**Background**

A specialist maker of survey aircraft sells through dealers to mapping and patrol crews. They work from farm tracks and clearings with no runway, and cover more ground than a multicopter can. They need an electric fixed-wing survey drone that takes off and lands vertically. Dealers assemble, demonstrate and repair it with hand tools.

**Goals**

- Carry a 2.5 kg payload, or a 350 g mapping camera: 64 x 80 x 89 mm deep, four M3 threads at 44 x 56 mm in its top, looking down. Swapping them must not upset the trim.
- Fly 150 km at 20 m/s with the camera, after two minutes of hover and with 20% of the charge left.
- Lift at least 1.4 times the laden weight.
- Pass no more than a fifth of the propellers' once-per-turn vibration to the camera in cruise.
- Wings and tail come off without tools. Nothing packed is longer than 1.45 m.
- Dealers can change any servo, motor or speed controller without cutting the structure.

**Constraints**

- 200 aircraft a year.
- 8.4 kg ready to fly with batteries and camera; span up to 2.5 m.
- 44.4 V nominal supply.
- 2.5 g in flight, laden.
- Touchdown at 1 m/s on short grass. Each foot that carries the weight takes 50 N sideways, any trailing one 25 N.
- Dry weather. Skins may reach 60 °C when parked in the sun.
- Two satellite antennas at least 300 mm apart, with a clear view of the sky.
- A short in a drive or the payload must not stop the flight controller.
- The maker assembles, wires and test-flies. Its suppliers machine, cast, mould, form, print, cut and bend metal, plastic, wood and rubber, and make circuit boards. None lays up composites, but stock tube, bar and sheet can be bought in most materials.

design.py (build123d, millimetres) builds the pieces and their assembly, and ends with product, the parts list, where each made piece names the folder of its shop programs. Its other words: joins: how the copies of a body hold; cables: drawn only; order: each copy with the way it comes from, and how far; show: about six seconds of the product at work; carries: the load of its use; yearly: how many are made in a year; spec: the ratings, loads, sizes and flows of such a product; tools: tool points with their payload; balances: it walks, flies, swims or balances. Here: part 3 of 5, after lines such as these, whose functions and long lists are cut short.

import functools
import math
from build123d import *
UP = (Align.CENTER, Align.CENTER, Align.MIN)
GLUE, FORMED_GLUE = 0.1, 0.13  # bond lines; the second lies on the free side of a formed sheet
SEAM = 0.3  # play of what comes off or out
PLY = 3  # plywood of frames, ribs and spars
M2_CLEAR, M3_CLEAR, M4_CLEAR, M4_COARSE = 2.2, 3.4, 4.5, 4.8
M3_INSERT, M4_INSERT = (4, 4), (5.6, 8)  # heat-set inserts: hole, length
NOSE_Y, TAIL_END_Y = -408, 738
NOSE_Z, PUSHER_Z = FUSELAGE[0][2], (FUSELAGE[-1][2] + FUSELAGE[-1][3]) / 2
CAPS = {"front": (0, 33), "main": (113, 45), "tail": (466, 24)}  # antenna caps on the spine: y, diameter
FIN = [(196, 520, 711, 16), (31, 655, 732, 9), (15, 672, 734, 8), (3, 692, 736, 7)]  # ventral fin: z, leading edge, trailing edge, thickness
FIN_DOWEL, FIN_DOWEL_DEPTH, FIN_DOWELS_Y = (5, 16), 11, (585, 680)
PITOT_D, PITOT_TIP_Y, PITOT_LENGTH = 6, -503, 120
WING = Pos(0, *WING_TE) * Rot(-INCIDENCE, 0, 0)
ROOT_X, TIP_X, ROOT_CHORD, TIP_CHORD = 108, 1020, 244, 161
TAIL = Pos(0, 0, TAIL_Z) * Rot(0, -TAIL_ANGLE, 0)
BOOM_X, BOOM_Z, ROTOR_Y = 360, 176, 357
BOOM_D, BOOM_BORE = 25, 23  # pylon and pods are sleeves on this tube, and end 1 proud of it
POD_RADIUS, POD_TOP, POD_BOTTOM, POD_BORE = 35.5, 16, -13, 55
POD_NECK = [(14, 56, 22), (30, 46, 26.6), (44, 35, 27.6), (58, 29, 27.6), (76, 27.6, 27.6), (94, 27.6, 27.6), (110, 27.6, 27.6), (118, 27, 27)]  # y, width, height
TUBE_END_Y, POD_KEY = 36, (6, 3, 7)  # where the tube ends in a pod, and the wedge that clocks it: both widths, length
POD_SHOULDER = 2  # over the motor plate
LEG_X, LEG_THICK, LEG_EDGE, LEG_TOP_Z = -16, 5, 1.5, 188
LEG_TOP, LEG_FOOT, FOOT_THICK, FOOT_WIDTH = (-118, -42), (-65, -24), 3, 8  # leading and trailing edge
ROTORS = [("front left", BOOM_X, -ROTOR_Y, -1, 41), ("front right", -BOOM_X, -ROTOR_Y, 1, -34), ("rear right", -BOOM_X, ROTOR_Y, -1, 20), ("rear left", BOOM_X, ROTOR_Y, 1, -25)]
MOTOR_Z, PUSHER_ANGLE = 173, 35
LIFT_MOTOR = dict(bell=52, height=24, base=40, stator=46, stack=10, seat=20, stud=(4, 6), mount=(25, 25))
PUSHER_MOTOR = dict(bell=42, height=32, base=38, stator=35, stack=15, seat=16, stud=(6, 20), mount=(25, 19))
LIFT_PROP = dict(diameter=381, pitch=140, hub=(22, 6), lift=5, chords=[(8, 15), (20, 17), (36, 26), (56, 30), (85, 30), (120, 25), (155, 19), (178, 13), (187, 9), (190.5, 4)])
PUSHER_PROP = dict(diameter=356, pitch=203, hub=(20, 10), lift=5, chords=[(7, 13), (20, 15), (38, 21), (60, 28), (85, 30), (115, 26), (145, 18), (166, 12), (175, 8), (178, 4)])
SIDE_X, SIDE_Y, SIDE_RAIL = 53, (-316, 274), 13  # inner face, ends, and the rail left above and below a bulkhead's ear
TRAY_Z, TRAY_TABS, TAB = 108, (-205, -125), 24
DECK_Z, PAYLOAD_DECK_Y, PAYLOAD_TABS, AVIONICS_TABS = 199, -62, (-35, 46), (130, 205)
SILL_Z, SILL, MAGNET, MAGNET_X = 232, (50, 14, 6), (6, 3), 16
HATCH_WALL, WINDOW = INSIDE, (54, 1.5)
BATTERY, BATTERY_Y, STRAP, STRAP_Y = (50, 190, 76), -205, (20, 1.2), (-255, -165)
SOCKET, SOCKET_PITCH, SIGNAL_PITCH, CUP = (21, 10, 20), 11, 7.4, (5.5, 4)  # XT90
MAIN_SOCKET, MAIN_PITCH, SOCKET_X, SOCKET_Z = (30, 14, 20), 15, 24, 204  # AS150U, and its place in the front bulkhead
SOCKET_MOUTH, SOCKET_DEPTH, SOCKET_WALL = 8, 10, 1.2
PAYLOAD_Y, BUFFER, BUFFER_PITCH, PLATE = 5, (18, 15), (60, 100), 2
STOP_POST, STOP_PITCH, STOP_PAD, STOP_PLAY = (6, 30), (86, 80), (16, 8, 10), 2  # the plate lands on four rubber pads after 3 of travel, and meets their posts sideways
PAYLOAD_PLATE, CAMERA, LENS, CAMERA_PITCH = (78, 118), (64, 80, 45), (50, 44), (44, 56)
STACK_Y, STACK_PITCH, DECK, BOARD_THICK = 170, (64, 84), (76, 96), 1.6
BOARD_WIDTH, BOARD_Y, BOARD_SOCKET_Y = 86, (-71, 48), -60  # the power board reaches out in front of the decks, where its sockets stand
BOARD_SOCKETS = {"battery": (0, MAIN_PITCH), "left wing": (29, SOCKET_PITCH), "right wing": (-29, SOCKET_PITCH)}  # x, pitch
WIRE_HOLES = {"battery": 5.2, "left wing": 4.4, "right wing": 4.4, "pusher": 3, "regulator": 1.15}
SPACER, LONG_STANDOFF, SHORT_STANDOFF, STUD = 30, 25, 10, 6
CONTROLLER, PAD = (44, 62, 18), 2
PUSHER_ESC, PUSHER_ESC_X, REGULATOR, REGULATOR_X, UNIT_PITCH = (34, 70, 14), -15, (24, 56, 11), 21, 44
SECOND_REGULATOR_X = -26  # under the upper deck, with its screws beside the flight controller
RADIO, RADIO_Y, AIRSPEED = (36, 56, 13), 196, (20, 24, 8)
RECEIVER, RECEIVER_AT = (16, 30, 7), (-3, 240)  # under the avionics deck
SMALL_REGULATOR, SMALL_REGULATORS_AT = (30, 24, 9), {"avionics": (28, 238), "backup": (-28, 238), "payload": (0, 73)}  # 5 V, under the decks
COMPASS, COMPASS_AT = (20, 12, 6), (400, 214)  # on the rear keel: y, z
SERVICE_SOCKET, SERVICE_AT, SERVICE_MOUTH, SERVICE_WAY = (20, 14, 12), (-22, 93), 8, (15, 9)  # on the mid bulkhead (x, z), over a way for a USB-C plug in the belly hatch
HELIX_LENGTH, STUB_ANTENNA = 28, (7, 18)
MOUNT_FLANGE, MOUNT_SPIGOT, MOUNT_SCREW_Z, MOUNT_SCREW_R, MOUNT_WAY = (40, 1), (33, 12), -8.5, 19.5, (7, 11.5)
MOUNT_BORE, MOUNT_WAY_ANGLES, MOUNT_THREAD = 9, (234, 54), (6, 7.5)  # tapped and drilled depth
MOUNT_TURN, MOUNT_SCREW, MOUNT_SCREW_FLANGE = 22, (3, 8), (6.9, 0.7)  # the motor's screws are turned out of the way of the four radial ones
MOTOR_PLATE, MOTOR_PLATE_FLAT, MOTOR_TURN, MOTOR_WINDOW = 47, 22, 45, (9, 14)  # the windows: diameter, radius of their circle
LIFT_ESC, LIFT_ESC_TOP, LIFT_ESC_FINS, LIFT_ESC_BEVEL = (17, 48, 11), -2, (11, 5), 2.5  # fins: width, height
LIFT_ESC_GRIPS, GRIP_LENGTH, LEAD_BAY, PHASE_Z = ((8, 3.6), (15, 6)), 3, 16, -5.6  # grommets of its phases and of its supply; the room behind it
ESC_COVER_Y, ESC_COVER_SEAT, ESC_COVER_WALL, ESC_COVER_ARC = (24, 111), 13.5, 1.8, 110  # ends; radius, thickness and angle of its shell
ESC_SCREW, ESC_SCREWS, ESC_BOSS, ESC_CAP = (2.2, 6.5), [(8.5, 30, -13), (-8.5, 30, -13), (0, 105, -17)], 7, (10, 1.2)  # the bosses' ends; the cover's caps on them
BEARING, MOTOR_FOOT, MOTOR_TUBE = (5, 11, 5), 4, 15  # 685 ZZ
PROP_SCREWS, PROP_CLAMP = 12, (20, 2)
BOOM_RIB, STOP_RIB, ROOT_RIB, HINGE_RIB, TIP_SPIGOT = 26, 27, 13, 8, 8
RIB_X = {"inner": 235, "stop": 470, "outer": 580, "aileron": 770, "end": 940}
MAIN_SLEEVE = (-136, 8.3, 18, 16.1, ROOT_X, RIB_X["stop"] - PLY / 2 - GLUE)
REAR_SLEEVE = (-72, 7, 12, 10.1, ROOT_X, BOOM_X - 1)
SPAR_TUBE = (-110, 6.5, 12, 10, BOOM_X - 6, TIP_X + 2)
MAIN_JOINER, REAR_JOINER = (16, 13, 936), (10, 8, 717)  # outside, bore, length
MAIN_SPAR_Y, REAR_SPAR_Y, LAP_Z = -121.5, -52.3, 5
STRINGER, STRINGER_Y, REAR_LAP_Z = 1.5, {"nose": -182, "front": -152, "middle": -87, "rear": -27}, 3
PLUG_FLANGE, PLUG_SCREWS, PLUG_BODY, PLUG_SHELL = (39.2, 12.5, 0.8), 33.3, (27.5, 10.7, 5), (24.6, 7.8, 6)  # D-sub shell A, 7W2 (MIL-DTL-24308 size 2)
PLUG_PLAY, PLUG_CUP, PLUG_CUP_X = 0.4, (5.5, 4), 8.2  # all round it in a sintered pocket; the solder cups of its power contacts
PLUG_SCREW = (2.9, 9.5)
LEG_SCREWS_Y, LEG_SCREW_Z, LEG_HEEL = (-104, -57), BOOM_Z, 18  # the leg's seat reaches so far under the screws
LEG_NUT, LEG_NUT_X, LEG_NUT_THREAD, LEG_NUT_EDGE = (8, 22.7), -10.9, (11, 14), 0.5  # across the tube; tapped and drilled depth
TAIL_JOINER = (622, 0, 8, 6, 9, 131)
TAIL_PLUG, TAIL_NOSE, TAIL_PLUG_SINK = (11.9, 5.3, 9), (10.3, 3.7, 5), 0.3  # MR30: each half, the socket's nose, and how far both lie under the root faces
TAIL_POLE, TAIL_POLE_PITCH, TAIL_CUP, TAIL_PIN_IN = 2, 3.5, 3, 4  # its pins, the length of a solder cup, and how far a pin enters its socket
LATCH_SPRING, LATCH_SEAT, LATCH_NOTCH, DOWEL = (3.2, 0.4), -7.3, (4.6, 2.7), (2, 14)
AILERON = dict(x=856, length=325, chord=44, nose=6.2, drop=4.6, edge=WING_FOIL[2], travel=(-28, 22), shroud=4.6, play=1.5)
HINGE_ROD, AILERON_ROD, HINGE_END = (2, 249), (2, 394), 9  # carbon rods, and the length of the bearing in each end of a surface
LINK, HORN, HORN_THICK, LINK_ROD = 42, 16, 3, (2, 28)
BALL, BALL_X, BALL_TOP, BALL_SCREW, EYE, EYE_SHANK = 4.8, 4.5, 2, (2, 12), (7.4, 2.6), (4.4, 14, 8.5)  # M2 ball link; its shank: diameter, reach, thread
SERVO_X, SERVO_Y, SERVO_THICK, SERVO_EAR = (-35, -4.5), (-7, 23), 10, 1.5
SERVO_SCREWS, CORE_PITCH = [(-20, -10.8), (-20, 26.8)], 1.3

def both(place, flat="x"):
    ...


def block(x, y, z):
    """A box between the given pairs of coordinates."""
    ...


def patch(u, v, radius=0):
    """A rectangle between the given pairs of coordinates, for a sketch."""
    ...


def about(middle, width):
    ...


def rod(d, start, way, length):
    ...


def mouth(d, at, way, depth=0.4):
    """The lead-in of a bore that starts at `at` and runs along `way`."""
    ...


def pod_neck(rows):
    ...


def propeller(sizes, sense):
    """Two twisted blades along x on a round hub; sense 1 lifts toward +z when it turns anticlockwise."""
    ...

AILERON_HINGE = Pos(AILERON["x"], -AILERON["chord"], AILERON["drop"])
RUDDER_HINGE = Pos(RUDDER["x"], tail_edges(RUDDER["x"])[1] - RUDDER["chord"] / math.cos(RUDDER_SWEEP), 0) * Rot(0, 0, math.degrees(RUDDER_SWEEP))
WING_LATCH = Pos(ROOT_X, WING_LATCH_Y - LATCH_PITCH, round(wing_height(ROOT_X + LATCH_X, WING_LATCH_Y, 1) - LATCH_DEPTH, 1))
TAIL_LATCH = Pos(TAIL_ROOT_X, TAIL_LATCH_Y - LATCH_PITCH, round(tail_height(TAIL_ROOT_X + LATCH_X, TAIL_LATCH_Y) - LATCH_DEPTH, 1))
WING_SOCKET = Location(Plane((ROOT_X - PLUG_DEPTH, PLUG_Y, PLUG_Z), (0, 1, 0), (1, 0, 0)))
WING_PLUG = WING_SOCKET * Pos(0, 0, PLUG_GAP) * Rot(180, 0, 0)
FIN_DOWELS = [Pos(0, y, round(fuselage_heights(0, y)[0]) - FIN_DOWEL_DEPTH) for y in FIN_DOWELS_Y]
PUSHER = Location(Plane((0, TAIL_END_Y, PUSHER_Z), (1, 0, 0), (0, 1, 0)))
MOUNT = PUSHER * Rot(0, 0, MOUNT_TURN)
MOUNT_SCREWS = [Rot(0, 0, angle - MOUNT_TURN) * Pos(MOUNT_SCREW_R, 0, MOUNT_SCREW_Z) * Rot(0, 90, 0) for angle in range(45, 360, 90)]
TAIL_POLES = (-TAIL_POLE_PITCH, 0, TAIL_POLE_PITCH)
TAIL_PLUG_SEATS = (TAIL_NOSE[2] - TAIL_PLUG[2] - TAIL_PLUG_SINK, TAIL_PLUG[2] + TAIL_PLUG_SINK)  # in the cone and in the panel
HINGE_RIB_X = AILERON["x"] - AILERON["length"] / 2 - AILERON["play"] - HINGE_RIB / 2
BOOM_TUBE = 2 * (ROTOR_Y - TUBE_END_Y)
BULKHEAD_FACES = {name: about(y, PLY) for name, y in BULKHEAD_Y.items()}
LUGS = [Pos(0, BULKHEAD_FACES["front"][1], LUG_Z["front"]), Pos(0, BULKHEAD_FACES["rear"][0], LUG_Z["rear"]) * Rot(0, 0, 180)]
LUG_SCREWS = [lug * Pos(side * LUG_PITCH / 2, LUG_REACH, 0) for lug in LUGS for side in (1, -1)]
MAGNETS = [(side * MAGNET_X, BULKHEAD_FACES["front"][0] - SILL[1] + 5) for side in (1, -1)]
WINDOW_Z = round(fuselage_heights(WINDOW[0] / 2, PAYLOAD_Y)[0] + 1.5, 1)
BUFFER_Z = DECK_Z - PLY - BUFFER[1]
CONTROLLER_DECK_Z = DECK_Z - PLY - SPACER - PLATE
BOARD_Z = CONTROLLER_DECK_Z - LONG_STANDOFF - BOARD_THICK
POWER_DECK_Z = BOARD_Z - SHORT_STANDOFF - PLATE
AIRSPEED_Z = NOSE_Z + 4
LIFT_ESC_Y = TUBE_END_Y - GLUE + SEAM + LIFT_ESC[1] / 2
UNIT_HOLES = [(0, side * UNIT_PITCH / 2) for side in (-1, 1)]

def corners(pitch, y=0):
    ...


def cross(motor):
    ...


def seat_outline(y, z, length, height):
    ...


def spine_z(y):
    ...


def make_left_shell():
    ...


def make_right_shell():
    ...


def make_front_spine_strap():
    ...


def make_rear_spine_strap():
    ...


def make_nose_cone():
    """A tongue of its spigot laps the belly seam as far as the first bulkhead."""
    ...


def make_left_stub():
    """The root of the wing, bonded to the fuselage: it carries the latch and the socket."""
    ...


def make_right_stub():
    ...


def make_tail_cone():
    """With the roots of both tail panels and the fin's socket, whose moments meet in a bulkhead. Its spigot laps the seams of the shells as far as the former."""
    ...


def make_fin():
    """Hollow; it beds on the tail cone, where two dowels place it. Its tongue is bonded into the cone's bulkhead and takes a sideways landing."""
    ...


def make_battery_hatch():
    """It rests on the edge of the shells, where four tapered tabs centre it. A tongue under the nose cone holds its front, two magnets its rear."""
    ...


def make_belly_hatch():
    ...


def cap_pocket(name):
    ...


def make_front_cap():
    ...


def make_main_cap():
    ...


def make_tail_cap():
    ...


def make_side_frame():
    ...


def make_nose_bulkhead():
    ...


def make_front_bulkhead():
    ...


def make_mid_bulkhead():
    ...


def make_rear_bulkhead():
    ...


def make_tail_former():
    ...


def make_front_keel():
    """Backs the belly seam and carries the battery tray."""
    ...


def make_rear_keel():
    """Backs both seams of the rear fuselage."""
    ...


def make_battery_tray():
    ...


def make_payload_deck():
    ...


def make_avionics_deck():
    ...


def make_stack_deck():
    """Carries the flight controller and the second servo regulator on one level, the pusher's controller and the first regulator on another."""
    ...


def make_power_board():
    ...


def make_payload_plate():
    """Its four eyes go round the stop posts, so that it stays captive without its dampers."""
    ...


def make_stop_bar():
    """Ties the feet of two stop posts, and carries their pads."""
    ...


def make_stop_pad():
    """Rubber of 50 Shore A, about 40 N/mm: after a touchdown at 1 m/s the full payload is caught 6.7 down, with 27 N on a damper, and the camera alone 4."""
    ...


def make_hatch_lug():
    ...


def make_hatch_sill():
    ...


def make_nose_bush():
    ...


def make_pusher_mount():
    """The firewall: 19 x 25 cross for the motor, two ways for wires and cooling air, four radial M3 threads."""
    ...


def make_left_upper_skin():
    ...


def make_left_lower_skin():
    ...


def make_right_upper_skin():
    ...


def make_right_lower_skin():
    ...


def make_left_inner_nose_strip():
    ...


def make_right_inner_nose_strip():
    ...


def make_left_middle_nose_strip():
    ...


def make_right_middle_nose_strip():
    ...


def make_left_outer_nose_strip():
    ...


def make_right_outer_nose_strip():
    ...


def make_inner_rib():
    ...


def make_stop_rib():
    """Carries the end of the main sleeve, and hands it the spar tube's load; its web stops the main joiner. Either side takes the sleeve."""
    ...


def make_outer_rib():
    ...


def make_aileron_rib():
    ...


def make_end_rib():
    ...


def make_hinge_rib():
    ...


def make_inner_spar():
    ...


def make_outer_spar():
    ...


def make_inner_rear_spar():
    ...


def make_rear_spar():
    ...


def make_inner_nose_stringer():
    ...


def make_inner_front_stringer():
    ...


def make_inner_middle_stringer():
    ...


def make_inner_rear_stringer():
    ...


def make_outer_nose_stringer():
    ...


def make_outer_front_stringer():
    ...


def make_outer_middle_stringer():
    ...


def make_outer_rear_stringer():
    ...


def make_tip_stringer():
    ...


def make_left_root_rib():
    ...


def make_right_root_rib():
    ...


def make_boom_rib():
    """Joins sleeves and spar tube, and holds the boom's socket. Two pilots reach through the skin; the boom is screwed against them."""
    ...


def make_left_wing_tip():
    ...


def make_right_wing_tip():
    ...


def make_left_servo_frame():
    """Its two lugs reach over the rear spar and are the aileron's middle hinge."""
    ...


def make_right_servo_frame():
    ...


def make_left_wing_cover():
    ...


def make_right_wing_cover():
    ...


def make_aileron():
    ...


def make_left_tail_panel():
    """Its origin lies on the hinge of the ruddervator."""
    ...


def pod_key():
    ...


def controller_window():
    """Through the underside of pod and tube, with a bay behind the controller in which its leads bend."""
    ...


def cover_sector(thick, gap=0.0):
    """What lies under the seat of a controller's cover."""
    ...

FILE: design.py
def make_motor_pod():
    """A bowl round the motor, blended into a sleeve that is pushed on the tube until its key is tight. The motor plate bears on its shoulder from below.

    The speed controller rises into the neck on its cover, with its leads plugged: the phases lie in a channel that is open to below, the supply in a bay behind it.
    The point of the cover's rear screw ends within the tube's wall, clear of the leads.
    """
    seat, bore, sleeve = MOTOR_Z - BOOM_Z, POD_BORE / 2, BOOM_D + 2 * GLUE
    with BuildPart() as tube_room:
        add(rod(sleeve, (0, TUBE_END_Y - GLUE, 0), (0, 1, 0), POD_NECK[-1][0]))
        add(mouth(sleeve, (0, POD_NECK[-1][0], 0), (0, -1, 0), 0.3))
        add(pod_key(), mode=Mode.SUBTRACT)
    with BuildPart() as pod:
        with BuildSketch(Plane.XZ):
            with BuildLine():
                rim = Polyline((bore + 2, POD_TOP), (0, POD_TOP), (0, POD_BOTTOM), (19, POD_BOTTOM))
                Spline(rim @ 1, (29, -8), (POD_RADIUS, 5), rim @ 0, tangents=((1, 0.1), (-1, 0.25)))
            make_face()
        revolve(axis=Axis.Z)
        add(pod_neck(POD_NECK))
        add(cover_sector(10, SEAM), mode=Mode.SUBTRACT)
        add([rod(ESC_BOSS, screw, (0, 0, 1), 8) for screw in ESC_SCREWS])
        with BuildSketch(Plane.XZ):
            base = LIFT_MOTOR["base"] / 2 + 0.3
            Polygon((0, seat - 1), (base, seat - 1), (base, seat + POD_SHOULDER), (POD_RADIUS - 3, seat + POD_SHOULDER), (POD_RADIUS - 2, 5), (POD_RADIUS - 3.5, 11), (bore, POD_TOP - 2), (bore, POD_TOP + 1), (0, POD_TOP + 1), align=None)
        revolve(axis=Axis.Z, mode=Mode.SUBTRACT)
        with BuildSketch(Plane.XY.offset(seat)):
            Circle(MOTOR_PLATE / 2 + GLUE)
            split(bisect_by=Plane.XZ.offset(MOTOR_PLATE_FLAT + GLUE), keep=Keep.BOTTOM)
        extrude(amount=POD_BOTTOM, mode=Mode.SUBTRACT)
        add([tube_room.part, controller_window()], mode=Mode.SUBTRACT)
        add(block(about(0, MOTOR_WINDOW[0]), (MOTOR_WINDOW[1], TUBE_END_Y + 1), (-BOOM_D, seat)), mode=Mode.SUBTRACT)
        add([rod(1.75, screw, (0, 0, 1), ESC_SCREW[1] - ESC_CAP[1] + 0.8) for screw in ESC_SCREWS], mode=Mode.SUBTRACT)
    return pod.part


def make_controller_cover():
    """Shuts the channel and the bay of the leads. The controller is bedded on it in silicone, with its fins through the slot in the rotor's wash."""
    d, thick = ESC_CAP
    with BuildPart() as cover:
        add([rod(d, (x, y, z - thick), (0, 0, 1), 8) for x, y, z in ESC_SCREWS])
        add(cover_sector(10), mode=Mode.INTERSECT)
        add(cover_sector(ESC_COVER_WALL))
        add(Pos(0, LIFT_ESC_Y, 0) * lift_esc_case(SEAM), mode=Mode.SUBTRACT)
        add(block(about(0, LIFT_ESC_FINS[0] + 2 * SEAM), about(LIFT_ESC_Y, LIFT_ESC[1] + 2 * SEAM), (-BOOM_D, 0)), mode=Mode.SUBTRACT)
        for x, y, z in ESC_SCREWS:
            add([rod(ESC_BOSS + 2 * SEAM, (x, y, z), (0, 0, 1), 10), rod(ESC_SCREW[0] + SEAM, (x, y, z), (0, 0, -1), 5)], mode=Mode.SUBTRACT)
    return cover.part


def make_motor_plate():
    """Four M3 on a 25 circle; the flat clocks it in the pod, and the motor's leads lie in the open window."""
    with BuildPart() as plate:
        with BuildSketch():
            Circle(MOTOR_PLATE / 2)
            split(bisect_by=Plane.XZ.offset(MOTOR_PLATE_FLAT), keep=Keep.BOTTOM)
            Circle(5.5, mode=Mode.SUBTRACT)
            with PolarLocations(LIFT_MOTOR["mount"][0] / 2, 4, MOTOR_TURN):
                Circle(M3_CLEAR / 2, mode=Mode.SUBTRACT)
            with PolarLocations(MOTOR_WINDOW[1], 4):
                Circle(MOTOR_WINDOW[0] / 2, mode=Mode.SUBTRACT)
            add(patch(about(0, MOTOR_WINDOW[0]), (MOTOR_WINDOW[1], MOTOR_PLATE)), mode=Mode.SUBTRACT)
        extrude(amount=-PLATE)
    return plate.part


def leg_outline():
    with BuildSketch() as outline:
        Polygon((LEG_FOOT[0], FOOT_THICK), (LEG_FOOT[1], FOOT_THICK), (LEG_TOP[1], LEG_TOP_Z), (LEG_TOP[0], LEG_TOP_Z), align=None)
        fillet(outline.vertices().group_by(Axis.Y)[-1], 6)
    return outline.sketch


def make_leg():
    with BuildPart() as leg:
        with BuildSketch(Plane.YZ):
            add(leg_outline())
        extrude(amount=LEG_THICK / 2, both=True)
        chamfer([edge for face in leg.faces().filter_by(Axis.X) for edge in face.edges() if edge.center().Z > FOOT_THICK + 1], LEG_EDGE)
        add([rod(M4_CLEAR, (-LEG_THICK, y, LEG_SCREW_Z), (1, 0, 0), 2 * LEG_THICK) for y in LEG_SCREWS_Y], mode=Mode.SUBTRACT)
    return leg.part


# Bought parts

def tube(outside, bore, length):
    with BuildPart() as length_of_tube:
        with BuildSketch():
            Circle(outside / 2)
            if bore:
                Circle(bore / 2, mode=Mode.SUBTRACT)
        extrude(amount=length)
    return length_of_tube.part


def button_screw(d, length):
    """ISO 7380."""
    head, high = 1.9 * d, 0.55 * d
    with BuildPart() as screw:
        with BuildSketch(Plane.XZ):
            with BuildLine():
                Polyline((0.39 * d, high), (0, high), (0, -length), (0.38 * d, -length), (d / 2, 0.12 * d - length), (d / 2, 0), (head / 2, 0), (head / 2, 0.15 * high))
                ThreePointArc((head / 2, 0.15 * high), (0.7 * d, 0.66 * high), (0.39 * d, high))
            make_face()
        revolve(axis=Axis.Z)
        with BuildSketch(Plane.XY.offset(high)):
            RegularPolygon(0.32 * d, 6, major_radius=False)
        extrude(amount=-0.6 * high, mode=Mode.SUBTRACT)
    return screw.part


def flanged_screw(d, length):
    """ISO 7380-2."""
    flange, thick = MOUNT_SCREW_FLANGE
    with BuildPart() as screw:
        add(button_screw(d, length))
        add(tube(flange, d, thick))
    return screw.part

def cap_screw(d, length):
    """ISO 4762."""
    with BuildPart() as screw:
        Cylinder(0.95 * d, d, align=UP)
        add(rod(d, (0, 0, 0), (0, 0, -1), length))
        chamfer(screw.edges().sort_by(Axis.Z)[0], 0.12 * d)
        with BuildSketch(Plane.XY.offset(d)):
            RegularPolygon(0.375 * d, 6, major_radius=False)
        extrude(amount=-d / 2, mode=Mode.SUBTRACT)
    return screw.part


def tapping_screw(d, length):
    head, high = 1.9 * d, 0.83 * d
    with BuildPart() as screw:
        with BuildSketch(Plane.XZ):
            Polygon((0, -length), (0.1 * d, -length), (d / 2, 0.8 * d - length), (d / 2, 0), (head / 2, 0), (head / 2, 0.58 * high), (head / 3, high), (0, high), align=None)
        revolve(axis=Axis.Z)
        with Locations((0, 0, high)):
            with PolarLocations(0, 2, 0, 180):
                Box(d, 0.22 * d, high, mode=Mode.SUBTRACT)
    return screw.part


def insert(d, sizes):
    with BuildPart() as bush:
        with BuildSketch():
            Circle(sizes[0] / 2)
            Circle(d / 2, mode=Mode.SUBTRACT)
        extrude(amount=-sizes[1])
    return bush.part


def make_propeller_nut():
    with BuildPart() as nut:
        with BuildSketch():
            RegularPolygon(5, 6, major_radius=False)
        extrude(amount=5.2)
        with Locations((0, 0, 5.2)):
            Cone(4.7, 4, 1.8, align=UP)
        Hole(3)
    return nut.part


def make_link_nut():
    """ISO 10511 M2."""
    with BuildPart() as nut:
        with BuildSketch():
            RegularPolygon(2, 6, major_radius=False)
        extrude(amount=1.6)
        with Locations((0, 0, 1.6)):
            Cone(1.9, 1.6, 0.6, align=UP)
        Hole(BALL_SCREW[0] / 2)
    return nut.part


def make_link():
    """A threaded rod, on which the eyes are turned to set the surface to neutral."""
    with BuildPart() as link:
        add(rod(LINK_ROD[0], (0, 0, 0), (0, 0, -1), LINK_ROD[1]))
        chamfer(link.edges().filter_by(GeomType.CIRCLE), 0.24)
    return link.part


def make_link_ball():
    """Its collar is screwed against arm or horn."""
    with BuildPart() as ball:
        with BuildSketch(Plane.XZ):
            Circle(BALL / 2)
            add(patch((0, 1.6), (HORN_THICK / 2 - BALL_X, 0)))
            add(patch((BALL_SCREW[0] / 2 + 0.01, BALL), (-BALL, BALL_TOP)), mode=Mode.INTERSECT)
        revolve(axis=Axis.Z)
    return ball.part


def make_link_eye():
    d, reach, threaded = EYE_SHANK
    with BuildPart() as eye:
        Cylinder(EYE[0] / 2, EYE[1])
        add(Solid.make_cone(EYE[1] / 2 - 0.1, d / 2, 2, Plane((0, EYE[0] / 2 - 0.7, 0), z_dir=(0, 1, 0))))
        add(rod(d, (0, reach, 0), (0, -1, 0), reach - EYE[0] / 2 - 1.3))
        Sphere(BALL / 2 + 0.005, mode=Mode.SUBTRACT)
        add(rod(LINK_ROD[0], (0, reach, 0), (0, -1, 0), threaded), mode=Mode.SUBTRACT)
    return eye.part


def standoff(length):
    """Male-female M3, 5.5 across flats; the stud points to -z."""
    with BuildPart() as post:
        with BuildSketch():
            RegularPolygon(2.75, 6, major_radius=False, rotation=30)
        extrude(amount=length)
        add(rod(3, (0, 0, 0), (0, 0, -1), STUD))
        add(rod(3, (0, 0, length), (0, 0, -1), STUD + 1), mode=Mode.SUBTRACT)
    return post.part


def make_buffer():
    """A hollow silicone bellows between two tapped ends. Four of 4 N/mm carry the camera at 32 Hz, a third of the rotors' speed, and the full payload with 1.5 of sag."""
    (d, high), wall = BUFFER, 1.2
    with BuildPart() as buffer:
        with BuildSketch(Plane.XZ):
            add(patch((2, 5.5), (0, high)))
            with Locations((d / 2 - 3.5, high / 2)):
                Circle(3.5)
                Circle(3.5 - wall, mode=Mode.SUBTRACT)
            add(patch((0, d / 2 - 3.5), about(high / 2, 7 - 2 * wall)), mode=Mode.SUBTRACT)
        revolve(axis=Axis.Z)
    return buffer.part


def motor_base(motor):
    with BuildPart() as base:
        with BuildSketch():
            Circle(motor["base"] / 2)
            with PolarLocations(16, 4, 45):
                Circle(7.5, mode=Mode.SUBTRACT)
            with Locations(*cross(motor)):
                Circle(1.5, mode=Mode.SUBTRACT)
        extrude(amount=MOTOR_FOOT)
        Cylinder(MOTOR_TUBE / 2, motor["height"] - 5, align=UP)
        Hole(BEARING[1] / 2 - 1)
        add([rod(BEARING[1], (0, 0, 0), (0, 0, 1), bearing_heights(motor)[0] + BEARING[2]), rod(BEARING[1], (0, 0, bearing_heights(motor)[1]), (0, 0, 1), 10)], mode=Mode.SUBTRACT)
    return base.part


def bearing_heights(motor):
    return 1.2, motor["height"] - 5 - BEARING[2]


def motor_stator(motor):
    """Twelve wound teeth."""
    radius, tall = motor["stator"] / 2, motor["height"] - MOTOR_FOOT - 6
    with BuildPart() as stator:
        with Locations((0, 0, MOTOR_FOOT + 1 + tall / 2)):
            Cylinder(radius, motor["stack"])
            Cylinder(radius - 1.2, tall)
            Cylinder(MOTOR_TUBE / 2, tall, mode=Mode.SUBTRACT)
            with PolarLocations(radius / 2 + 6, 12):
                Box(radius - 9, 1.6, tall, mode=Mode.SUBTRACT)
    return stator.part


def motor_bell(motor):
    """Steel ring with fourteen magnets, six spokes, shaft and propeller seat."""
    radius, gap, top = motor["bell"] / 2, motor["stator"] / 2 + 0.3, motor["height"] - 2
    with BuildPart() as bell:
        with BuildSketch(Plane.XY.offset(MOTOR_FOOT + 0.5)):
            Circle(radius)
            Circle(gap + 1.6, mode=Mode.SUBTRACT)
            with PolarLocations(gap + 0.9, 14):
                Rectangle(1.8, 0.3 * gap)
        extrude(amount=top - MOTOR_FOOT - 2)
        with BuildSketch(Plane.XY.offset(top - 1.5)):
            Circle(radius)
            with PolarLocations((motor["seat"] / 2 + gap) / 2, 6, 30):
                RectangleRounded(gap - motor["seat"] / 2 - 3, 0.42 * gap, 2.5, mode=Mode.SUBTRACT)
        extrude(amount=1.5)
        chamfer(bell.edges().group_by(Axis.Z)[-1].sort_by(SortBy.LENGTH)[-1], 0.8)
        add(rod(motor["seat"], (0, 0, motor["height"]), (0, 0, -1), 4.5))
        add([rod(BEARING[0] - 0.02, (0, 0, 0.3), (0, 0, 1), top), rod(7, (0, 0, 0.3), (0, 0, 1), 0.85), rod(7, (0, 0, top), (0, 0, -1), 2.95)])
        add(rod(motor["stud"][0], (0, 0, motor["height"]), (0, 0, 1), motor["stud"][1]))
        chamfer(bell.edges().group_by(Axis.Z)[-1], 0.4)
        if motor is LIFT_MOTOR:
            add([rod(3, (side * PROP_SCREWS / 2, 0, motor["height"]), (0, 0, -1), 4.5) for side in (1, -1)], mode=Mode.SUBTRACT)
    return bell.part


def make_motor_bearing():
    with BuildPart() as bearing:
        add(tube(BEARING[1], BEARING[0], BEARING[2]))
        with Locations((0, 0, -0.7), (0, 0, BEARING[2] - 0.3)):
            add(tube(BEARING[1] - 1.6, BEARING[0] + 2, 1), mode=Mode.SUBTRACT)
    return bearing.part


def propeller_holes():
    """A 4 spigot and two M3 screws 12 apart."""
    return [rod(LIFT_MOTOR["stud"][0] + 0.05, (0, 0, -1), (0, 0, 1), 12), *(rod(3.2, (side * PROP_SCREWS / 2, 0, -1), (0, 0, 1), 12) for side in (1, -1))]


def lift_propeller(sense):
    with BuildPart() as prop:
        add(propeller(LIFT_PROP, sense))
        add(propeller_holes(), mode=Mode.SUBTRACT)
        add(rod(PROP_CLAMP[0] + 0.4, (0, 0, LIFT_PROP["hub"][1]), (0, 0, 1), 5), mode=Mode.SUBTRACT)
    return prop.part


def make_propeller_clamp():
    with BuildPart() as clamp:
        Cylinder(PROP_CLAMP[0] / 2, PROP_CLAMP[1], align=UP)
        chamfer(clamp.edges().sort_by(Axis.Z)[-1], 0.5)
        add(propeller_holes(), mode=Mode.SUBTRACT)
    return clamp.part


def make_pusher_propeller():
    with BuildPart() as prop:
        add(propeller(PUSHER_PROP, -1))
        Hole(PUSHER_MOTOR["stud"][0] / 2 + 0.03)
    return prop.part


def make_servo_case():
    with BuildPart() as case:
        add(block(SERVO_X, SERVO_Y, about(0, SERVO_THICK)))
        fillet(case.edges().filter_by(Axis.X), 1)
        with BuildSketch():
            with Locations((SERVO_SCREWS[0][0], sum(SERVO_Y) / 2)):
                SlotCenterToCenter(SERVO_SCREWS[1][1] - SERVO_SCREWS[0][1], 6.4, rotation=90)
            with Locations(*SERVO_SCREWS):
                Circle(1.2, mode=Mode.SUBTRACT)
        extrude(amount=SERVO_EAR / 2, both=True)
        add(rod(5.1, (SERVO_X[1], 0, 0), (-1, 0, 0), 6), mode=Mode.SUBTRACT)
    return case.part


def make_servo_arm():
    with BuildPart() as arm:
        with BuildSketch(Plane.YZ):
            Circle(3.6)
            Polygon((-3, 0), (-2.2, -HORN), (2.2, -HORN), (3, 0), align=None)
            with Locations((0, -HORN)):
                Circle(2.6)
                Circle(M2_CLEAR / 2, mode=Mode.SUBTRACT)
        extrude(amount=HORN_THICK / 2, both=True)
        add([rod(7.2, (0, 0, 0), (-1, 0, 0), -SERVO_X[1] - 0.3), rod(5, (0, 0, 0), (-1, 0, 0), 5.9 - SERVO_X[1]), rod(4, (0, 0, 0), (1, 0, 0), HORN_THICK / 2 + 0.7)])
    return arm.part


def contacts():
    """7W2: place and diameter of two power and five signal contacts."""
    return [((side * PLUG_CUP_X, 0), 3.6) for side in (1, -1)] + [((x, 1.4 if k % 2 else -1.4), 1) for k, x in enumerate((-2.8, -1.4, 0, 1.4, 2.8))]


def plug_back():
    with BuildPart() as back:
        with BuildSketch():
            RectangleRounded(*PLUG_FLANGE[:2], 1)
            with Locations((PLUG_SCREWS / 2, 0), (-PLUG_SCREWS / 2, 0)):
                Circle(1.55, mode=Mode.SUBTRACT)
        extrude(amount=PLUG_FLANGE[2])
        with BuildSketch():
            RectangleRounded(*PLUG_BODY[:2], 2)
        extrude(amount=-PLUG_BODY[2])
        add([rod(PLUG_CUP[0], (side * PLUG_CUP_X, 0, 0), (0, 0, -1), PLUG_BODY[2] + PLUG_CUP[1]) for side in (1, -1)])
    return back.part


def make_wing_socket():
    with BuildPart() as socket:
        add(plug_back())
        with BuildSketch(Plane.XY.offset(PLUG_FLANGE[2])):
            RectangleRounded(*PLUG_SHELL[:2], 2.4)
            for (x, y), d in contacts():
                with Locations((x, y)):
                    Circle(d / 2 + 0.02, mode=Mode.SUBTRACT)
        extrude(amount=PLUG_SHELL[2])
    return socket.part


def make_wing_plug():
    with BuildPart() as plug:
        add(plug_back())
        with BuildSketch(Plane.XY.offset(PLUG_FLANGE[2])):
            RectangleRounded(PLUG_SHELL[0] + 1.4, PLUG_SHELL[1] + 1.4, 3.1)
            RectangleRounded(PLUG_SHELL[0] + 0.3, PLUG_SHELL[1] + 0.3, 2.5, mode=Mode.SUBTRACT)
            for (x, y), d in contacts():
                with Locations((x, -y)):
                    Circle(d / 2)
        extrude(amount=PLUG_SHELL[2])
    return plug.part


def make_tail_socket():
    """The live half: three sockets in a nose that stands out of the root face."""
    (width, high, reach), seat = TAIL_NOSE, TAIL_PLUG_SEATS[0]
    with BuildPart() as socket:
        add(block(about(0, TAIL_PLUG[0]), about(0, TAIL_PLUG[1]), (seat, -TAIL_PLUG_SINK)))
        add(block(about(0, width), about(0, high), (-TAIL_PLUG_SINK, reach - TAIL_PLUG_SINK)))
        chamfer(socket.faces().sort_by(Axis.Z)[-1].edges(), 0.4)
        add([rod(TAIL_POLE + 0.02, (x, 0, 0), (0, 0, 1), reach) for x in TAIL_POLES], mode=Mode.SUBTRACT)
        add([rod(TAIL_POLE, (x, 0, seat), (0, 0, -1), TAIL_CUP) for x in TAIL_POLES])
    return socket.part


def make_tail_plug():
    """Three slit pins in a shroud."""
    (width, high, reach), seat = TAIL_NOSE, TAIL_PLUG_SEATS[1]
    with BuildPart() as plug:
        add(block(about(0, TAIL_PLUG[0]), about(0, TAIL_PLUG[1]), (TAIL_PLUG_SINK, seat)))
        add(block(about(0, width + 0.2), about(0, high + 0.2), (0, TAIL_PLUG_SINK + reach)), mode=Mode.SUBTRACT)
        for x in TAIL_POLES:
            add([rod(TAIL_POLE, (x, 0, reach - TAIL_PLUG_SINK - TAIL_PIN_IN), (0, 0, 1), reach), rod(TAIL_POLE, (x, 0, seat), (0, 0, 1), TAIL_CUP)])
    return plug.part


def make_tail_joiner():
    with BuildPart() as joiner:
        add(tube(*tube_sizes(TAIL_JOINER)))
        chamfer(joiner.edges().filter_by(GeomType.CIRCLE).group_by(SortBy.RADIUS)[-1], 0.4)
    return joiner.part


def keyed_outline(length, width):
    """Two bevelled corners let a power plug in one way round."""
    with BuildSketch() as outline:
        Rectangle(length, width)
        chamfer(outline.vertices().group_by(Axis.X)[0], 2)
    return outline.sketch


def power_socket(sizes):
    """Its mouth looks to +z."""
    with BuildPart() as socket:
        add(block(about(0, sizes[0]), about(0, sizes[1]), (SOCKET_MOUTH - sizes[2], SOCKET_MOUTH)))
        with BuildSketch(Plane.XY.offset(SOCKET_MOUTH)):
            add(keyed_outline(sizes[0] - 2 * SOCKET_WALL, sizes[1] - 2 * SOCKET_WALL))
        extrude(amount=-SOCKET_DEPTH, mode=Mode.SUBTRACT)
    return socket.part


def power_plug(sizes):
    with BuildPart() as plug:
        with BuildSketch(Plane.XY.offset(SOCKET_MOUTH)):
            add(keyed_outline(*sizes[:2]))
        extrude(amount=sizes[2] - SOCKET_MOUTH)
        with BuildSketch(Plane.XY.offset(SOCKET_MOUTH)):
            add(keyed_outline(sizes[0] - 2 * SOCKET_WALL, sizes[1] - 2 * SOCKET_WALL + 0.06))
        extrude(amount=0.5 - SOCKET_DEPTH)
    return plug.part


def make_battery_socket():
    """For a panel: its collar lies on z = 0."""
    with BuildPart() as socket:
        with BuildSketch():
            Rectangle(MAIN_SOCKET[0] + 6, MAIN_SOCKET[1] + 4)
            Rectangle(*MAIN_SOCKET[:2], mode=Mode.SUBTRACT)
        extrude(amount=2)
        add(power_socket(MAIN_SOCKET))
    return socket.part


def board_socket(sizes, name):
    """Its two pins are soldered through the power board."""
    with BuildPart() as socket:
        add(power_socket(sizes))
        add([rod(WIRE_HOLES[name] - 0.2, (x, 0, SOCKET_MOUTH - sizes[2]), (0, 0, -1), BOARD_THICK + 1.5) for x in about(0, BOARD_SOCKETS[name][1])])
    return socket.part


def with_signal_pins(half, back, way):
    """XT90 (2+2): two solder cups and two signal pins stand out of its back."""
    with BuildPart() as plug:
        add(half)
        add([rod(CUP[0], (x, 0, back), (0, 0, way), CUP[1]) for x in about(0, SOCKET_PITCH)])
        add([rod(1, (0, y, back), (0, 0, way), CUP[1] / 2) for y in about(0, SIGNAL_PITCH)])
    return plug.part


def make_boom_socket():
    return with_signal_pins(power_plug(SOCKET), SOCKET[2], 1)


def make_boom_plug():
    return with_signal_pins(power_socket(SOCKET), SOCKET_MOUTH - SOCKET[2], -1)


def case(sizes, radius=2, tapped=()):
    """The plain housing of a bought unit, standing on z = 0, with M3 threads in its underside."""
    with BuildPart() as box:
        Box(*sizes, align=UP)
        fillet(box.edges().filter_by(Axis.Z), radius)
        chamfer(box.faces().sort_by(Axis.Z)[-1].edges(), radius / 3)
        if tapped:
            add([rod(3, (x, y, 0), (0, 0, 1), 5.5) for x, y in tapped], mode=Mode.SUBTRACT)
    return box.part


def make_pusher_esc():
    with BuildPart() as esc:
        add(case(PUSHER_ESC, 2, UNIT_HOLES))
        with Locations((0, 0, PUSHER_ESC[2])):
            with GridLocations(4, 1, 7, 1):
                Box(2.4, PUSHER_ESC[1], 8, mode=Mode.SUBTRACT)
    return esc.part


def lift_esc_case(end_play=0.0):
    width, length, high = LIFT_ESC
    with BuildPart() as box:
        add(block(about(0, width), about(0, length + 2 * end_play), (LIFT_ESC_TOP - high, LIFT_ESC_TOP)))
        chamfer(box.edges().filter_by(Axis.Y).group_by(Axis.Z)[0], LIFT_ESC_BEVEL)
    return box.part


def make_lift_esc():
    """An aluminium case with five fins under it, and a grommet for the leads in each end."""
    (_, length, high), (fins, tall) = LIFT_ESC, LIFT_ESC_FINS
    with BuildPart() as esc:
        add(lift_esc_case())
        with BuildSketch(Plane.XY.offset(LIFT_ESC_TOP - high)):
            with GridLocations((fins - 1) / 4, 1, 5, 1):
                Rectangle(1, length)
        extrude(amount=-tall)
        for end, sizes in zip((1, -1), LIFT_ESC_GRIPS):
            with BuildSketch(Plane.XZ.offset(end * length / 2)):
                add(seat_outline(0, PHASE_Z, *sizes))
            extrude(amount=end * GRIP_LENGTH)
    return esc.part


def make_flight_controller():
    with BuildPart() as controller:
        add(case(CONTROLLER, 4))
        with Locations((0, 0, CONTROLLER[2] / 2)):
            with GridLocations(CONTROLLER[0], 12, 2, 4):
                Box(3, 9, 4, mode=Mode.SUBTRACT)  # sockets
            with GridLocations(1, CONTROLLER[1], 1, 2):
                Box(CONTROLLER[0] - 6, 3, 5, mode=Mode.SUBTRACT)
    return controller.part


def make_camera():
    with BuildPart() as camera:
        add(case(CAMERA, 5, corners(CAMERA_PITCH)))
        with Locations((0, 0, CAMERA[2])):
            Cylinder(LENS[0] / 2, LENS[1], align=UP)
            Cylinder(LENS[0] / 2 + 3, 8, align=UP)
        add(rod(LENS[0] - 8, (0, 0, CAMERA[2] + LENS[1]), (0, 0, -1), 3), mode=Mode.SUBTRACT)
    return camera.part


def make_position_antenna():
    """A ceramic patch on its round board, with the receiver's can underneath."""
    d = cap_pocket("main") - 2 * GLUE
    with BuildPart() as antenna:
        add(block(about(0, round(0.66 * d)), about(0, round(0.66 * d)), (-4, 0)))
        add(rod(d, (0, 0, -4), (0, 0, -1), 1.6))
        add(block(about(0, round(0.5 * d)), about(0, round(0.5 * d)), (-9, -5)))
    return antenna.part


def make_heading_antenna():
    """A helix over its receiver, 353 behind the position antenna."""
    with BuildPart() as antenna:
        add(rod(cap_pocket("tail") - 2 * GLUE, (0, 0, 0), (0, 0, -1), HELIX_LENGTH))
    return antenna.part


def make_link_antenna():
    with BuildPart() as antenna:
        add([rod(cap_pocket("front") - 2 * GLUE, (0, 0, 0), (0, 0, -1), 6), rod(STUB_ANTENNA[0], (0, 0, 0), (0, 0, -1), STUB_ANTENNA[1])])
    return antenna.part


def make_service_socket():
    """USB-C, with its mouth toward -y."""
    with BuildPart() as socket:
        add(case(SERVICE_SOCKET))
        with BuildSketch(Plane.XZ.offset(SERVICE_SOCKET[1] / 2)):
            with Locations((0, SERVICE_MOUTH)):
                SlotOverall(8.4, 2.6)
        extrude(amount=-6.5, mode=Mode.SUBTRACT)
    return socket.part


def make_airspeed_sensor():
    with BuildPart() as sensor:
        add(case(AIRSPEED))
        add([rod(2.4, (side * 4, 0, 0), (0, 0, 1), AIRSPEED[2] + 5) for side in (1, -1)])
    return sensor.part


def make_pitot():
    """Along z from its tip; the nose takes total pressure and four side holes static pressure."""
    with BuildPart() as pitot:
        Cylinder(PITOT_D / 2, PITOT_LENGTH, align=UP)
        fillet(pitot.edges().sort_by(Axis.Z)[0], 1.8)
        add([rod(2.2, (side * 1.6, 0, PITOT_LENGTH), (0, 0, 1), 6) for side in (1, -1)])
        add(rod(1.6, (0, 0, 0), (0, 0, 1), 12), mode=Mode.SUBTRACT)
        add([rod(0.8, (-4, 0, 24), (1, 0, 0), 8), rod(0.8, (0, -4, 26), (0, 1, 0), 8)], mode=Mode.SUBTRACT)
    return pitot.part


def make_battery():
    with BuildPart() as pack:
        Box(*BATTERY, align=UP)
        fillet(pack.edges(), 2)
    return pack.part


def make_strap():
    with BuildPart() as strap:
        with BuildSketch(Plane.XZ):
            add(patch(about(0, 2 * (BATTERY[0] + STRAP[1])), (-PLY - STRAP[1], BATTERY[2] + STRAP[1]), 2 + STRAP[1]))
            add([patch(about(0, 2 * BATTERY[0]), (0, BATTERY[2]), 2), patch(about(0, 2 * BATTERY[0]), (-PLY, 5))], mode=Mode.SUBTRACT)
            add(patch(about(0, 2 * (BATTERY[0] + STRAP[1])), (-PLY - STRAP[1], -PLY)))
            add([patch((side * BATTERY[0], side * (BATTERY[0] + STRAP[1])), (-PLY, 0)) for side in (1, -1)])
        extrude(amount=STRAP[0] / 2, both=True)
    return strap.part


def make_foam_pad():
    with BuildPart() as pad:
        with BuildSketch():
            RectangleRounded(CONTROLLER[0] - 4, CONTROLLER[1] - 4, 3)
        extrude(amount=PAD)
    return pad.part


# Places of the copies; of a pair the left one comes first

def facing(origin, z_dir, x_dir=None):
    return Location(Plane(origin, x_dir, z_dir) if x_dir else Plane(origin, z_dir=z_dir))


def spanwise(frame, sizes, x0=None):
    return frame * facing((sizes[4] if x0 is None else x0, *sizes[:2]), (1, 0, 0))


def tube_sizes(sizes):
    return sizes[2], sizes[3], round(sizes[5] - sizes[4], 1)


def both_of(places):
    return [both(place)[side] for side in (0, 1) for place in places]


FLIP, OUTWARD, INWARD = Rot(180, 0, 0), Rot(0, 90, 0), Rot(0, -90, 0)
CAP_PLACES = {name: Pos(0, y, spine_z(y)) for name, (y, _) in CAPS.items()}
STACK = [Pos(x, y, 0) for x, y in corners(STACK_PITCH, STACK_Y)]
BUFFERS = [Pos(x, y, BUFFER_Z) for x, y in corners(BUFFER_PITCH, PAYLOAD_Y)]
STOP_Z = DECK_Z - PLY - STOP_POST[1]
STOPS = [Pos(x, y, STOP_Z) for x, y in corners(STOP_PITCH, PAYLOAD_Y)]
CAMERA_PLACE = Pos(0, PAYLOAD_Y, BUFFER_Z - PLATE) * FLIP
ESC_PLACE, REGULATOR_PLACE = [Pos(x, STACK_Y, POWER_DECK_Z) * FLIP for x in (PUSHER_ESC_X, REGULATOR_X)]
SECOND_REGULATOR_PLACE = Pos(SECOND_REGULATOR_X, STACK_Y, CONTROLLER_DECK_Z) * FLIP
SMALL_REGULATORS = {name: Pos(*at, DECK_Z - PLY) * FLIP for name, at in SMALL_REGULATORS_AT.items()}
RADIO_PLACE, CONTROLLER_PLACE = Pos(0, RADIO_Y, DECK_Z), Pos(0, STACK_Y, CONTROLLER_DECK_Z + PLATE + PAD)
AIRSPEED_PLACE = facing((0, BULKHEAD_FACES["nose"][0], AIRSPEED_Z), (0, -1, 0), (1, 0, 0))
SERVICE_PLACE = facing((SERVICE_AT[0], BULKHEAD_FACES["mid"][0], SERVICE_AT[1]), (0, -1, 0), (1, 0, 0))
BATTERY_SOCKETS = both(facing((SOCKET_X, BULKHEAD_FACES["front"][0], SOCKET_Z), (0, -1, 0), (1, 0, 0)))
BOARD_PLUGS = [Pos(x, STACK_Y + BOARD_SOCKET_Y, BOARD_Z + BOARD_THICK + SOCKET[2] - SOCKET_MOUTH) for x, _ in BOARD_SOCKETS.values()]
PUSHER_ROTOR = PUSHER * Rot(0, 0, PUSHER_ANGLE)
PUSHER_NUT_Z = PUSHER_MOTOR["height"] + PUSHER_PROP["hub"][1]
PODS = [Pos(x, y, BOOM_Z) * Rot(0, 0, 180 * (y > 0)) for _, x, y, _, _ in ROTORS]
MOTORS = [pod * Pos(0, 0, MOTOR_Z - BOOM_Z) * Rot(0, 0, MOTOR_TURN) for pod in PODS]
HUBS = [Pos(x, y, MOTOR_Z + LIFT_MOTOR["height"]) * Rot(0, 0, angle) for _, x, y, _, angle in ROTORS]
LEG_NUTS = both_of([facing((BOOM_X + LEG_NUT_X, y, LEG_SCREW_Z), (-1, 0, 0)) for y in LEG_SCREWS_Y])
LEG_SCREWS = both_of([facing((BOOM_X + LEG_X - LEG_THICK / 2, y, LEG_SCREW_Z), (-1, 0, 0)) for y in LEG_SCREWS_Y])
FEET = [*both(Pos(BOOM_X + LEG_X, sum(LEG_FOOT) / 2, 0)), Pos(0, (FIN[-1][1] + FIN[-1][2]) / 2, 0)]
STRINGER_PLACES = {name: both(WING * Pos(0, y, 0), "y") for name, y in STRINGER_Y.items()}
LATCHES = [WING * WING_LATCH, TAIL * TAIL_LATCH]
HINGES = [WING * AILERON_HINGE, TAIL * RUDDER_HINGE]
BALLS = [end for hinge in HINGES for end in both_of([hinge * Pos(BALL_X, y, -HORN) * OUTWARD * Rot(0, 0, turn) for y, turn in ((-LINK, 0), (0, 180))])]
SURFACES = ["left aileron", "right aileron", "left ruddervator", "right ruddervator"]
LATCH_NAMES = ["left wing latch", "right wing latch", "left tail latch", "right tail latch"]
WASHER = (12, 6.4, 1.6)
BOOM_TUBE_SIZES = (BOOM_D, BOOM_BORE, BOOM_TUBE)
CENTRE_MAIN, CENTRE_REAR = [(*sleeve[2:4], 2 * ROOT_X) for sleeve in (MAIN_SLEEVE, REAR_SLEEVE)]


def at_each(frames, place=Location(), flat="x"):
    return [copy for frame in frames for copy in both(frame * place, flat)]


def laid(places, part):
    return [place * part for place in places]


if __name__ == "__main__":
    m3x6, m3x8, m3x12 = [button_screw(3, length) for length in (6, 8, 12)]
    dowel, magnet, bearing = tube(DOWEL[0], 0, DOWEL[1]), tube(MAGNET[0], 0, MAGNET[1]), make_motor_bearing()
    assembly = Compound(children=[
        make_left_shell(),  # Left shell
        make_right_shell(),  # Right shell
        make_front_spine_strap(),  # Front spine strap
        make_rear_spine_strap(),  # Rear spine strap
        make_nose_cone(),  # Nose cone
        make_tail_cone(),  # Tail cone
        make_fin(),  # Fin
        *laid(FIN_DOWELS, tube(FIN_DOWEL[0], 0, FIN_DOWEL[1])),  # Fin dowel
        make_battery_hatch(),  # Battery hatch
        make_belly_hatch(),  # Belly hatch
        WING * make_left_stub(),  # Left stub
        WING * make_right_stub(),  # Right stub
        CAP_PLACES["front"] * make_front_cap(),  # Front cap
        CAP_PLACES["main"] * make_main_cap(),  # Main cap
        CAP_PLACES["tail"] * make_tail_cap(),  # Tail cap
        CAP_PLACES["tail"] * make_heading_antenna(),  # Heading antenna
        CAP_PLACES["main"] * make_position_antenna(),  # Position antenna
        CAP_PLACES["front"] * make_link_antenna(),  # Link antenna
        facing((PLY / 2, *COMPASS_AT), (1, 0, 0), (0, 1, 0)) * case(COMPASS),  # Compass
        *laid(both(Pos(SIDE_X + PLY / 2, 0, 0)), make_side_frame()),  # Side frame
        make_nose_bulkhead(),  # Nose bulkhead
        make_front_bulkhead(),  # Front bulkhead
        make_mid_bulkhead(),  # Mid bulkhead
        make_rear_bulkhead(),  # Rear bulkhead
        make_tail_former(),  # Tail former
        make_front_keel(),  # Front keel
        make_rear_keel(),  # Rear keel
        Pos(0, 0, TRAY_Z) * make_battery_tray(),  # Battery tray
        Pos(0, 0, DECK_Z) * make_payload_deck(),  # Payload deck
        Pos(0, 0, DECK_Z) * make_avionics_deck(),  # Avionics deck
        *laid(LUGS, make_hatch_lug()),  # Hatch lug
        *laid([screw * FLIP for screw in LUG_SCREWS], insert(3, M3_INSERT)),  # Hatch insert
        *laid([screw * Pos(0, 0, -4) * FLIP for screw in LUG_SCREWS], m3x8),  # Hatch screw
        Pos(0, PAYLOAD_Y, WINDOW_Z) * tube(WINDOW[0], 0, WINDOW[1]),  # Camera window
        Pos(0, BULKHEAD_FACES["front"][0], SILL_Z) * make_hatch_sill(),  # Hatch sill
        *laid([Pos(x, y, z) for z in (SILL_Z - MAGNET[1], SILL_Z) for x, y in MAGNETS], magnet),  # Magnet
        *laid(both(Pos(BATTERY[0] / 2, BATTERY_Y, TRAY_Z)), make_battery()),  # Battery
        *laid([Pos(0, y, TRAY_Z) for y in STRAP_Y], make_strap()),  # Battery strap
        *laid(BATTERY_SOCKETS, make_battery_socket()),  # Battery socket
        *laid(BATTERY_SOCKETS, power_plug(MAIN_SOCKET)),  # Battery plug
        facing((0, NOSE_Y + 1, NOSE_Z), (0, -1, 0), (1, 0, 0)) * make_nose_bush(),  # Nose bush
        facing((0, PITOT_TIP_Y, NOSE_Z), (0, 1, 0), (1, 0, 0)) * make_pitot(),  # Pitot tube
        AIRSPEED_PLACE * make_airspeed_sensor(),  # Airspeed sensor
        *laid([post * Pos(0, 0, DECK_Z - PLY - SPACER) for post in STACK], tube(6, 3, SPACER)),  # Stack spacer
        *laid([post * Pos(0, 0, DECK_Z) for post in STACK], m3x8),  # Spacer screw
        *laid([Pos(0, STACK_Y, z) for z in (CONTROLLER_DECK_Z, POWER_DECK_Z)], make_stack_deck()),  # Stack deck
        *laid([post * Pos(0, 0, CONTROLLER_DECK_Z) * FLIP for post in STACK], standoff(LONG_STANDOFF)),  # Long standoff
        Pos(0, STACK_Y, BOARD_Z) * make_power_board(),  # Power board
        BOARD_PLUGS[0] * board_socket(MAIN_SOCKET, "battery"),  # Supply socket
        BOARD_PLUGS[0] * power_plug(MAIN_SOCKET),  # Supply plug
        *laid(BOARD_PLUGS[1:], board_socket(SOCKET, "left wing")),  # Branch socket
        *laid(BOARD_PLUGS[1:], power_plug(SOCKET)),  # Branch plug
        *laid([post * Pos(0, 0, BOARD_Z) * FLIP for post in STACK], standoff(SHORT_STANDOFF)),  # Short standoff
        *laid([post * Pos(0, 0, POWER_DECK_Z) * FLIP for post in STACK], m3x8),  # Stack screw
        CONTROLLER_PLACE * Pos(0, 0, -PAD) * make_foam_pad(),  # Foam pad
        CONTROLLER_PLACE * make_flight_controller(),  # Flight controller
        ESC_PLACE * make_pusher_esc(),  # Pusher speed controller
        *laid([REGULATOR_PLACE, SECOND_REGULATOR_PLACE], case(REGULATOR, 2, UNIT_HOLES)),  # Regulator
        *laid([unit * Pos(x, y, -PLATE) * FLIP for unit in (ESC_PLACE, REGULATOR_PLACE, SECOND_REGULATOR_PLACE) for x, y in UNIT_HOLES], m3x6),  # Unit screw
        RADIO_PLACE * case(RADIO, 2, UNIT_HOLES),  # Radio
        *laid([RADIO_PLACE * Pos(x, y, -PLY) * FLIP for x, y in UNIT_HOLES], m3x8),  # Radio screw
        Pos(*RECEIVER_AT, DECK_Z - PLY) * FLIP * case(RECEIVER),  # Receiver
        SMALL_REGULATORS["avionics"] * case(SMALL_REGULATOR),  # Avionics regulator
        SMALL_REGULATORS["backup"] * case(SMALL_REGULATOR),  # Backup regulator
        SMALL_REGULATORS["payload"] * case(SMALL_REGULATOR),  # Payload regulator
        SERVICE_PLACE * make_service_socket(),  # Service socket
        *laid(BUFFERS, make_buffer()),  # Buffer
        *laid([buffer * Pos(0, 0, BUFFER[1] + PLY) for buffer in BUFFERS], button_screw(4, 8)),  # Upper buffer screw
        *laid([buffer * Pos(0, 0, -PLATE) * FLIP for buffer in BUFFERS], button_screw(4, 6)),  # Lower buffer screw
        Pos(0, PAYLOAD_Y, BUFFER_Z) * make_payload_plate(),  # Payload plate
        *laid(STOPS, tube(STOP_POST[0], 3, STOP_POST[1])),  # Stop post
        *laid([post * Pos(0, 0, STOP_POST[1] + PLY) for post in STOPS], flanged_screw(*MOUNT_SCREW)),  # Post screw
        *laid(both(Pos(STOP_PITCH[0] / 2, PAYLOAD_Y, STOP_Z)), make_stop_bar()),  # Stop bar
        *laid(STOPS, make_stop_pad()),  # Stop pad
        *laid([post * Pos(0, 0, -PLATE) * FLIP for post in STOPS], m3x8),  # Bar screw
        CAMERA_PLACE * make_camera(),  # Camera

        *laid([Pos(x, y, BUFFER_Z) for x, y in corners(CAMERA_PITCH, PAYLOAD_Y)], m3x6),  # Camera screw
        MOUNT * make_pusher_mount(),  # Pusher mount
        *laid([MOUNT * screw for screw in MOUNT_SCREWS], flanged_screw(*MOUNT_SCREW)),  # Mount screw
        MOUNT * Rot(0, 0, MOUNT_WAY_ANGLES[0]) * Pos(MOUNT_WAY[1], 0, 0) * FLIP * tube(MOUNT_WAY[0] - GLUE, 6.3, MOUNT_FLANGE[1] + MOUNT_SPIGOT[1]),  # Cable bush
        MOUNT * motor_base(PUSHER_MOTOR),  # Pusher motor base
        MOUNT * motor_stator(PUSHER_MOTOR),  # Pusher motor stator
        *laid([PUSHER * Pos(0, 0, z) for z in bearing_heights(PUSHER_MOTOR)], bearing),  # Pusher motor bearing
        PUSHER_ROTOR * motor_bell(PUSHER_MOTOR),  # Pusher motor bell
        *laid([MOUNT * Pos(x, y, -MOUNT_FLANGE[1] - MOUNT_SPIGOT[1]) * FLIP for x, y in cross(PUSHER_MOTOR)], button_screw(3, 16)),  # Pusher motor screw
        PUSHER_ROTOR * Pos(0, 0, PUSHER_NUT_Z) * FLIP * make_pusher_propeller(),  # Pusher propeller
        PUSHER_ROTOR * Pos(0, 0, PUSHER_NUT_Z) * tube(*WASHER),  # Propeller washer
        PUSHER_ROTOR * Pos(0, 0, PUSHER_NUT_Z + WASHER[2]) * make_propeller_nut(),  # Propeller nut
        spanwise(WING, MAIN_SLEEVE, -ROOT_X) * tube(*CENTRE_MAIN),  # Main centre sleeve
        spanwise(WING, REAR_SLEEVE, -ROOT_X) * tube(*CENTRE_REAR),  # Rear centre sleeve
        spanwise(WING, MAIN_SLEEVE, -MAIN_JOINER[2] / 2) * tube(*MAIN_JOINER),  # Main joiner
        spanwise(WING, REAR_SLEEVE, -REAR_JOINER[2] / 2) * tube(*REAR_JOINER),  # Rear joiner
        WING * make_left_upper_skin(),  # Left upper skin
        WING * make_left_lower_skin(),  # Left lower skin
        WING * make_right_upper_skin(),  # Right upper skin
        WING * make_right_lower_skin(),  # Right lower skin
        WING * make_left_inner_nose_strip(),  # Left inner nose strip
        WING * make_right_inner_nose_strip(),  # Right inner nose strip
        WING * make_left_middle_nose_strip(),  # Left middle nose strip
        WING * make_right_middle_nose_strip(),  # Right middle nose strip
        WING * make_left_outer_nose_strip(),  # Left outer nose strip
        WING * make_right_outer_nose_strip(),  # Right outer nose strip
        WING * make_left_root_rib(),  # Left root rib
        WING * make_right_root_rib(),  # Right root rib
        WING * make_left_wing_tip(),  # Left wing tip
        WING * make_right_wing_tip(),  # Right wing tip
        WING * make_left_servo_frame(),  # Left servo frame
        WING * make_right_servo_frame(),  # Right servo frame
        WING * make_left_wing_cover(),  # Left wing cover
        WING * make_right_wing_cover(),  # Right wing cover
        *laid(both(WING * Pos(RIB_X["inner"], 0, 0)), make_inner_rib()),  # Inner rib
        *laid(both(WING * Pos(BOOM_X, 0, 0)), make_boom_rib()),  # Boom rib
        *laid(both(WING * Pos(RIB_X["stop"], 0, 0)), make_stop_rib()),  # Stop rib
        *laid(both(WING * Pos(RIB_X["outer"], 0, 0)), make_outer_rib()),  # Outer rib
        *laid(both(WING * Pos(HINGE_RIB_X, 0, 0)), make_hinge_rib()),  # Hinge rib
        *laid(both(WING * Pos(RIB_X["aileron"], 0, 0)), make_aileron_rib()),  # Aileron rib
        *laid(both(WING * Pos(RIB_X["end"], 0, 0)), make_end_rib()),  # End rib
        *laid(both(WING * Pos(0, MAIN_SPAR_Y, 0), "y"), make_inner_spar()),  # Inner spar
        *laid(both(WING * Pos(0, MAIN_SPAR_Y, 0), "y"), make_outer_spar()),  # Outer spar
        *laid(both(WING * Pos(0, REAR_SPAR_Y, 0), "y"), make_inner_rear_spar()),  # Inner rear spar
        *laid(both(WING * Pos(0, REAR_SPAR_Y, 0), "y"), make_rear_spar()),  # Rear spar
        *laid(STRINGER_PLACES["nose"], make_inner_nose_stringer()),  # Inner nose stringer
        *laid(STRINGER_PLACES["front"], make_inner_front_stringer()),  # Inner front stringer
        *laid(STRINGER_PLACES["middle"], make_inner_middle_stringer()),  # Inner middle stringer
        *laid(STRINGER_PLACES["rear"], make_inner_rear_stringer()),  # Inner rear stringer
        *laid(STRINGER_PLACES["nose"], make_outer_nose_stringer()),  # Outer nose stringer
        *laid(STRINGER_PLACES["front"], make_outer_front_stringer()),  # Outer front stringer
        *laid(STRINGER_PLACES["middle"], make_outer_middle_stringer()),  # Outer middle stringer
        *laid(STRINGER_PLACES["rear"], make_outer_rear_stringer()),  # Outer rear stringer
        *laid(STRINGER_PLACES["middle"], make_tip_stringer()),  # Tip stringer
        *laid(both(spanwise(WING, MAIN_SLEEVE)), tube(*tube_sizes(MAIN_SLEEVE))),  # Main sleeve
        *laid(both(spanwise(WING, REAR_SLEEVE)), tube(*tube_sizes(REAR_SLEEVE))),  # Rear sleeve
        *laid(both(spanwise(WING, SPAR_TUBE)), tube(*tube_sizes(SPAR_TUBE))),  # Spar tube
        *laid(both(WING * WING_SOCKET), make_wing_socket()),  # Wing socket
        *laid(both(WING * WING_PLUG), make_wing_plug()),  # Wing plug
        *laid(both_of([WING * WING_SOCKET * Pos(x, 0, PLUG_FLANGE[2]) for x in about(0, PLUG_SCREWS)]), tapping_screw(*PLUG_SCREW)),  # Socket screw
        *laid(both_of([WING * WING_PLUG * Pos(x, 0, PLUG_FLANGE[2]) for x in about(0, PLUG_SCREWS)]), tapping_screw(*PLUG_SCREW)),  # Plug screw
        *laid(both(HINGES[0]), make_aileron()),  # Aileron
        *laid(both(HINGES[0] * Pos(HINGE_RIB_X - HINGE_RIB / 2 - AILERON["x"], 0, 0) * OUTWARD), tube(AILERON_ROD[0], 0, AILERON_ROD[1])),  # Aileron rod
        HINGES[1] * make_left_tail_panel(),  # Left tail panel
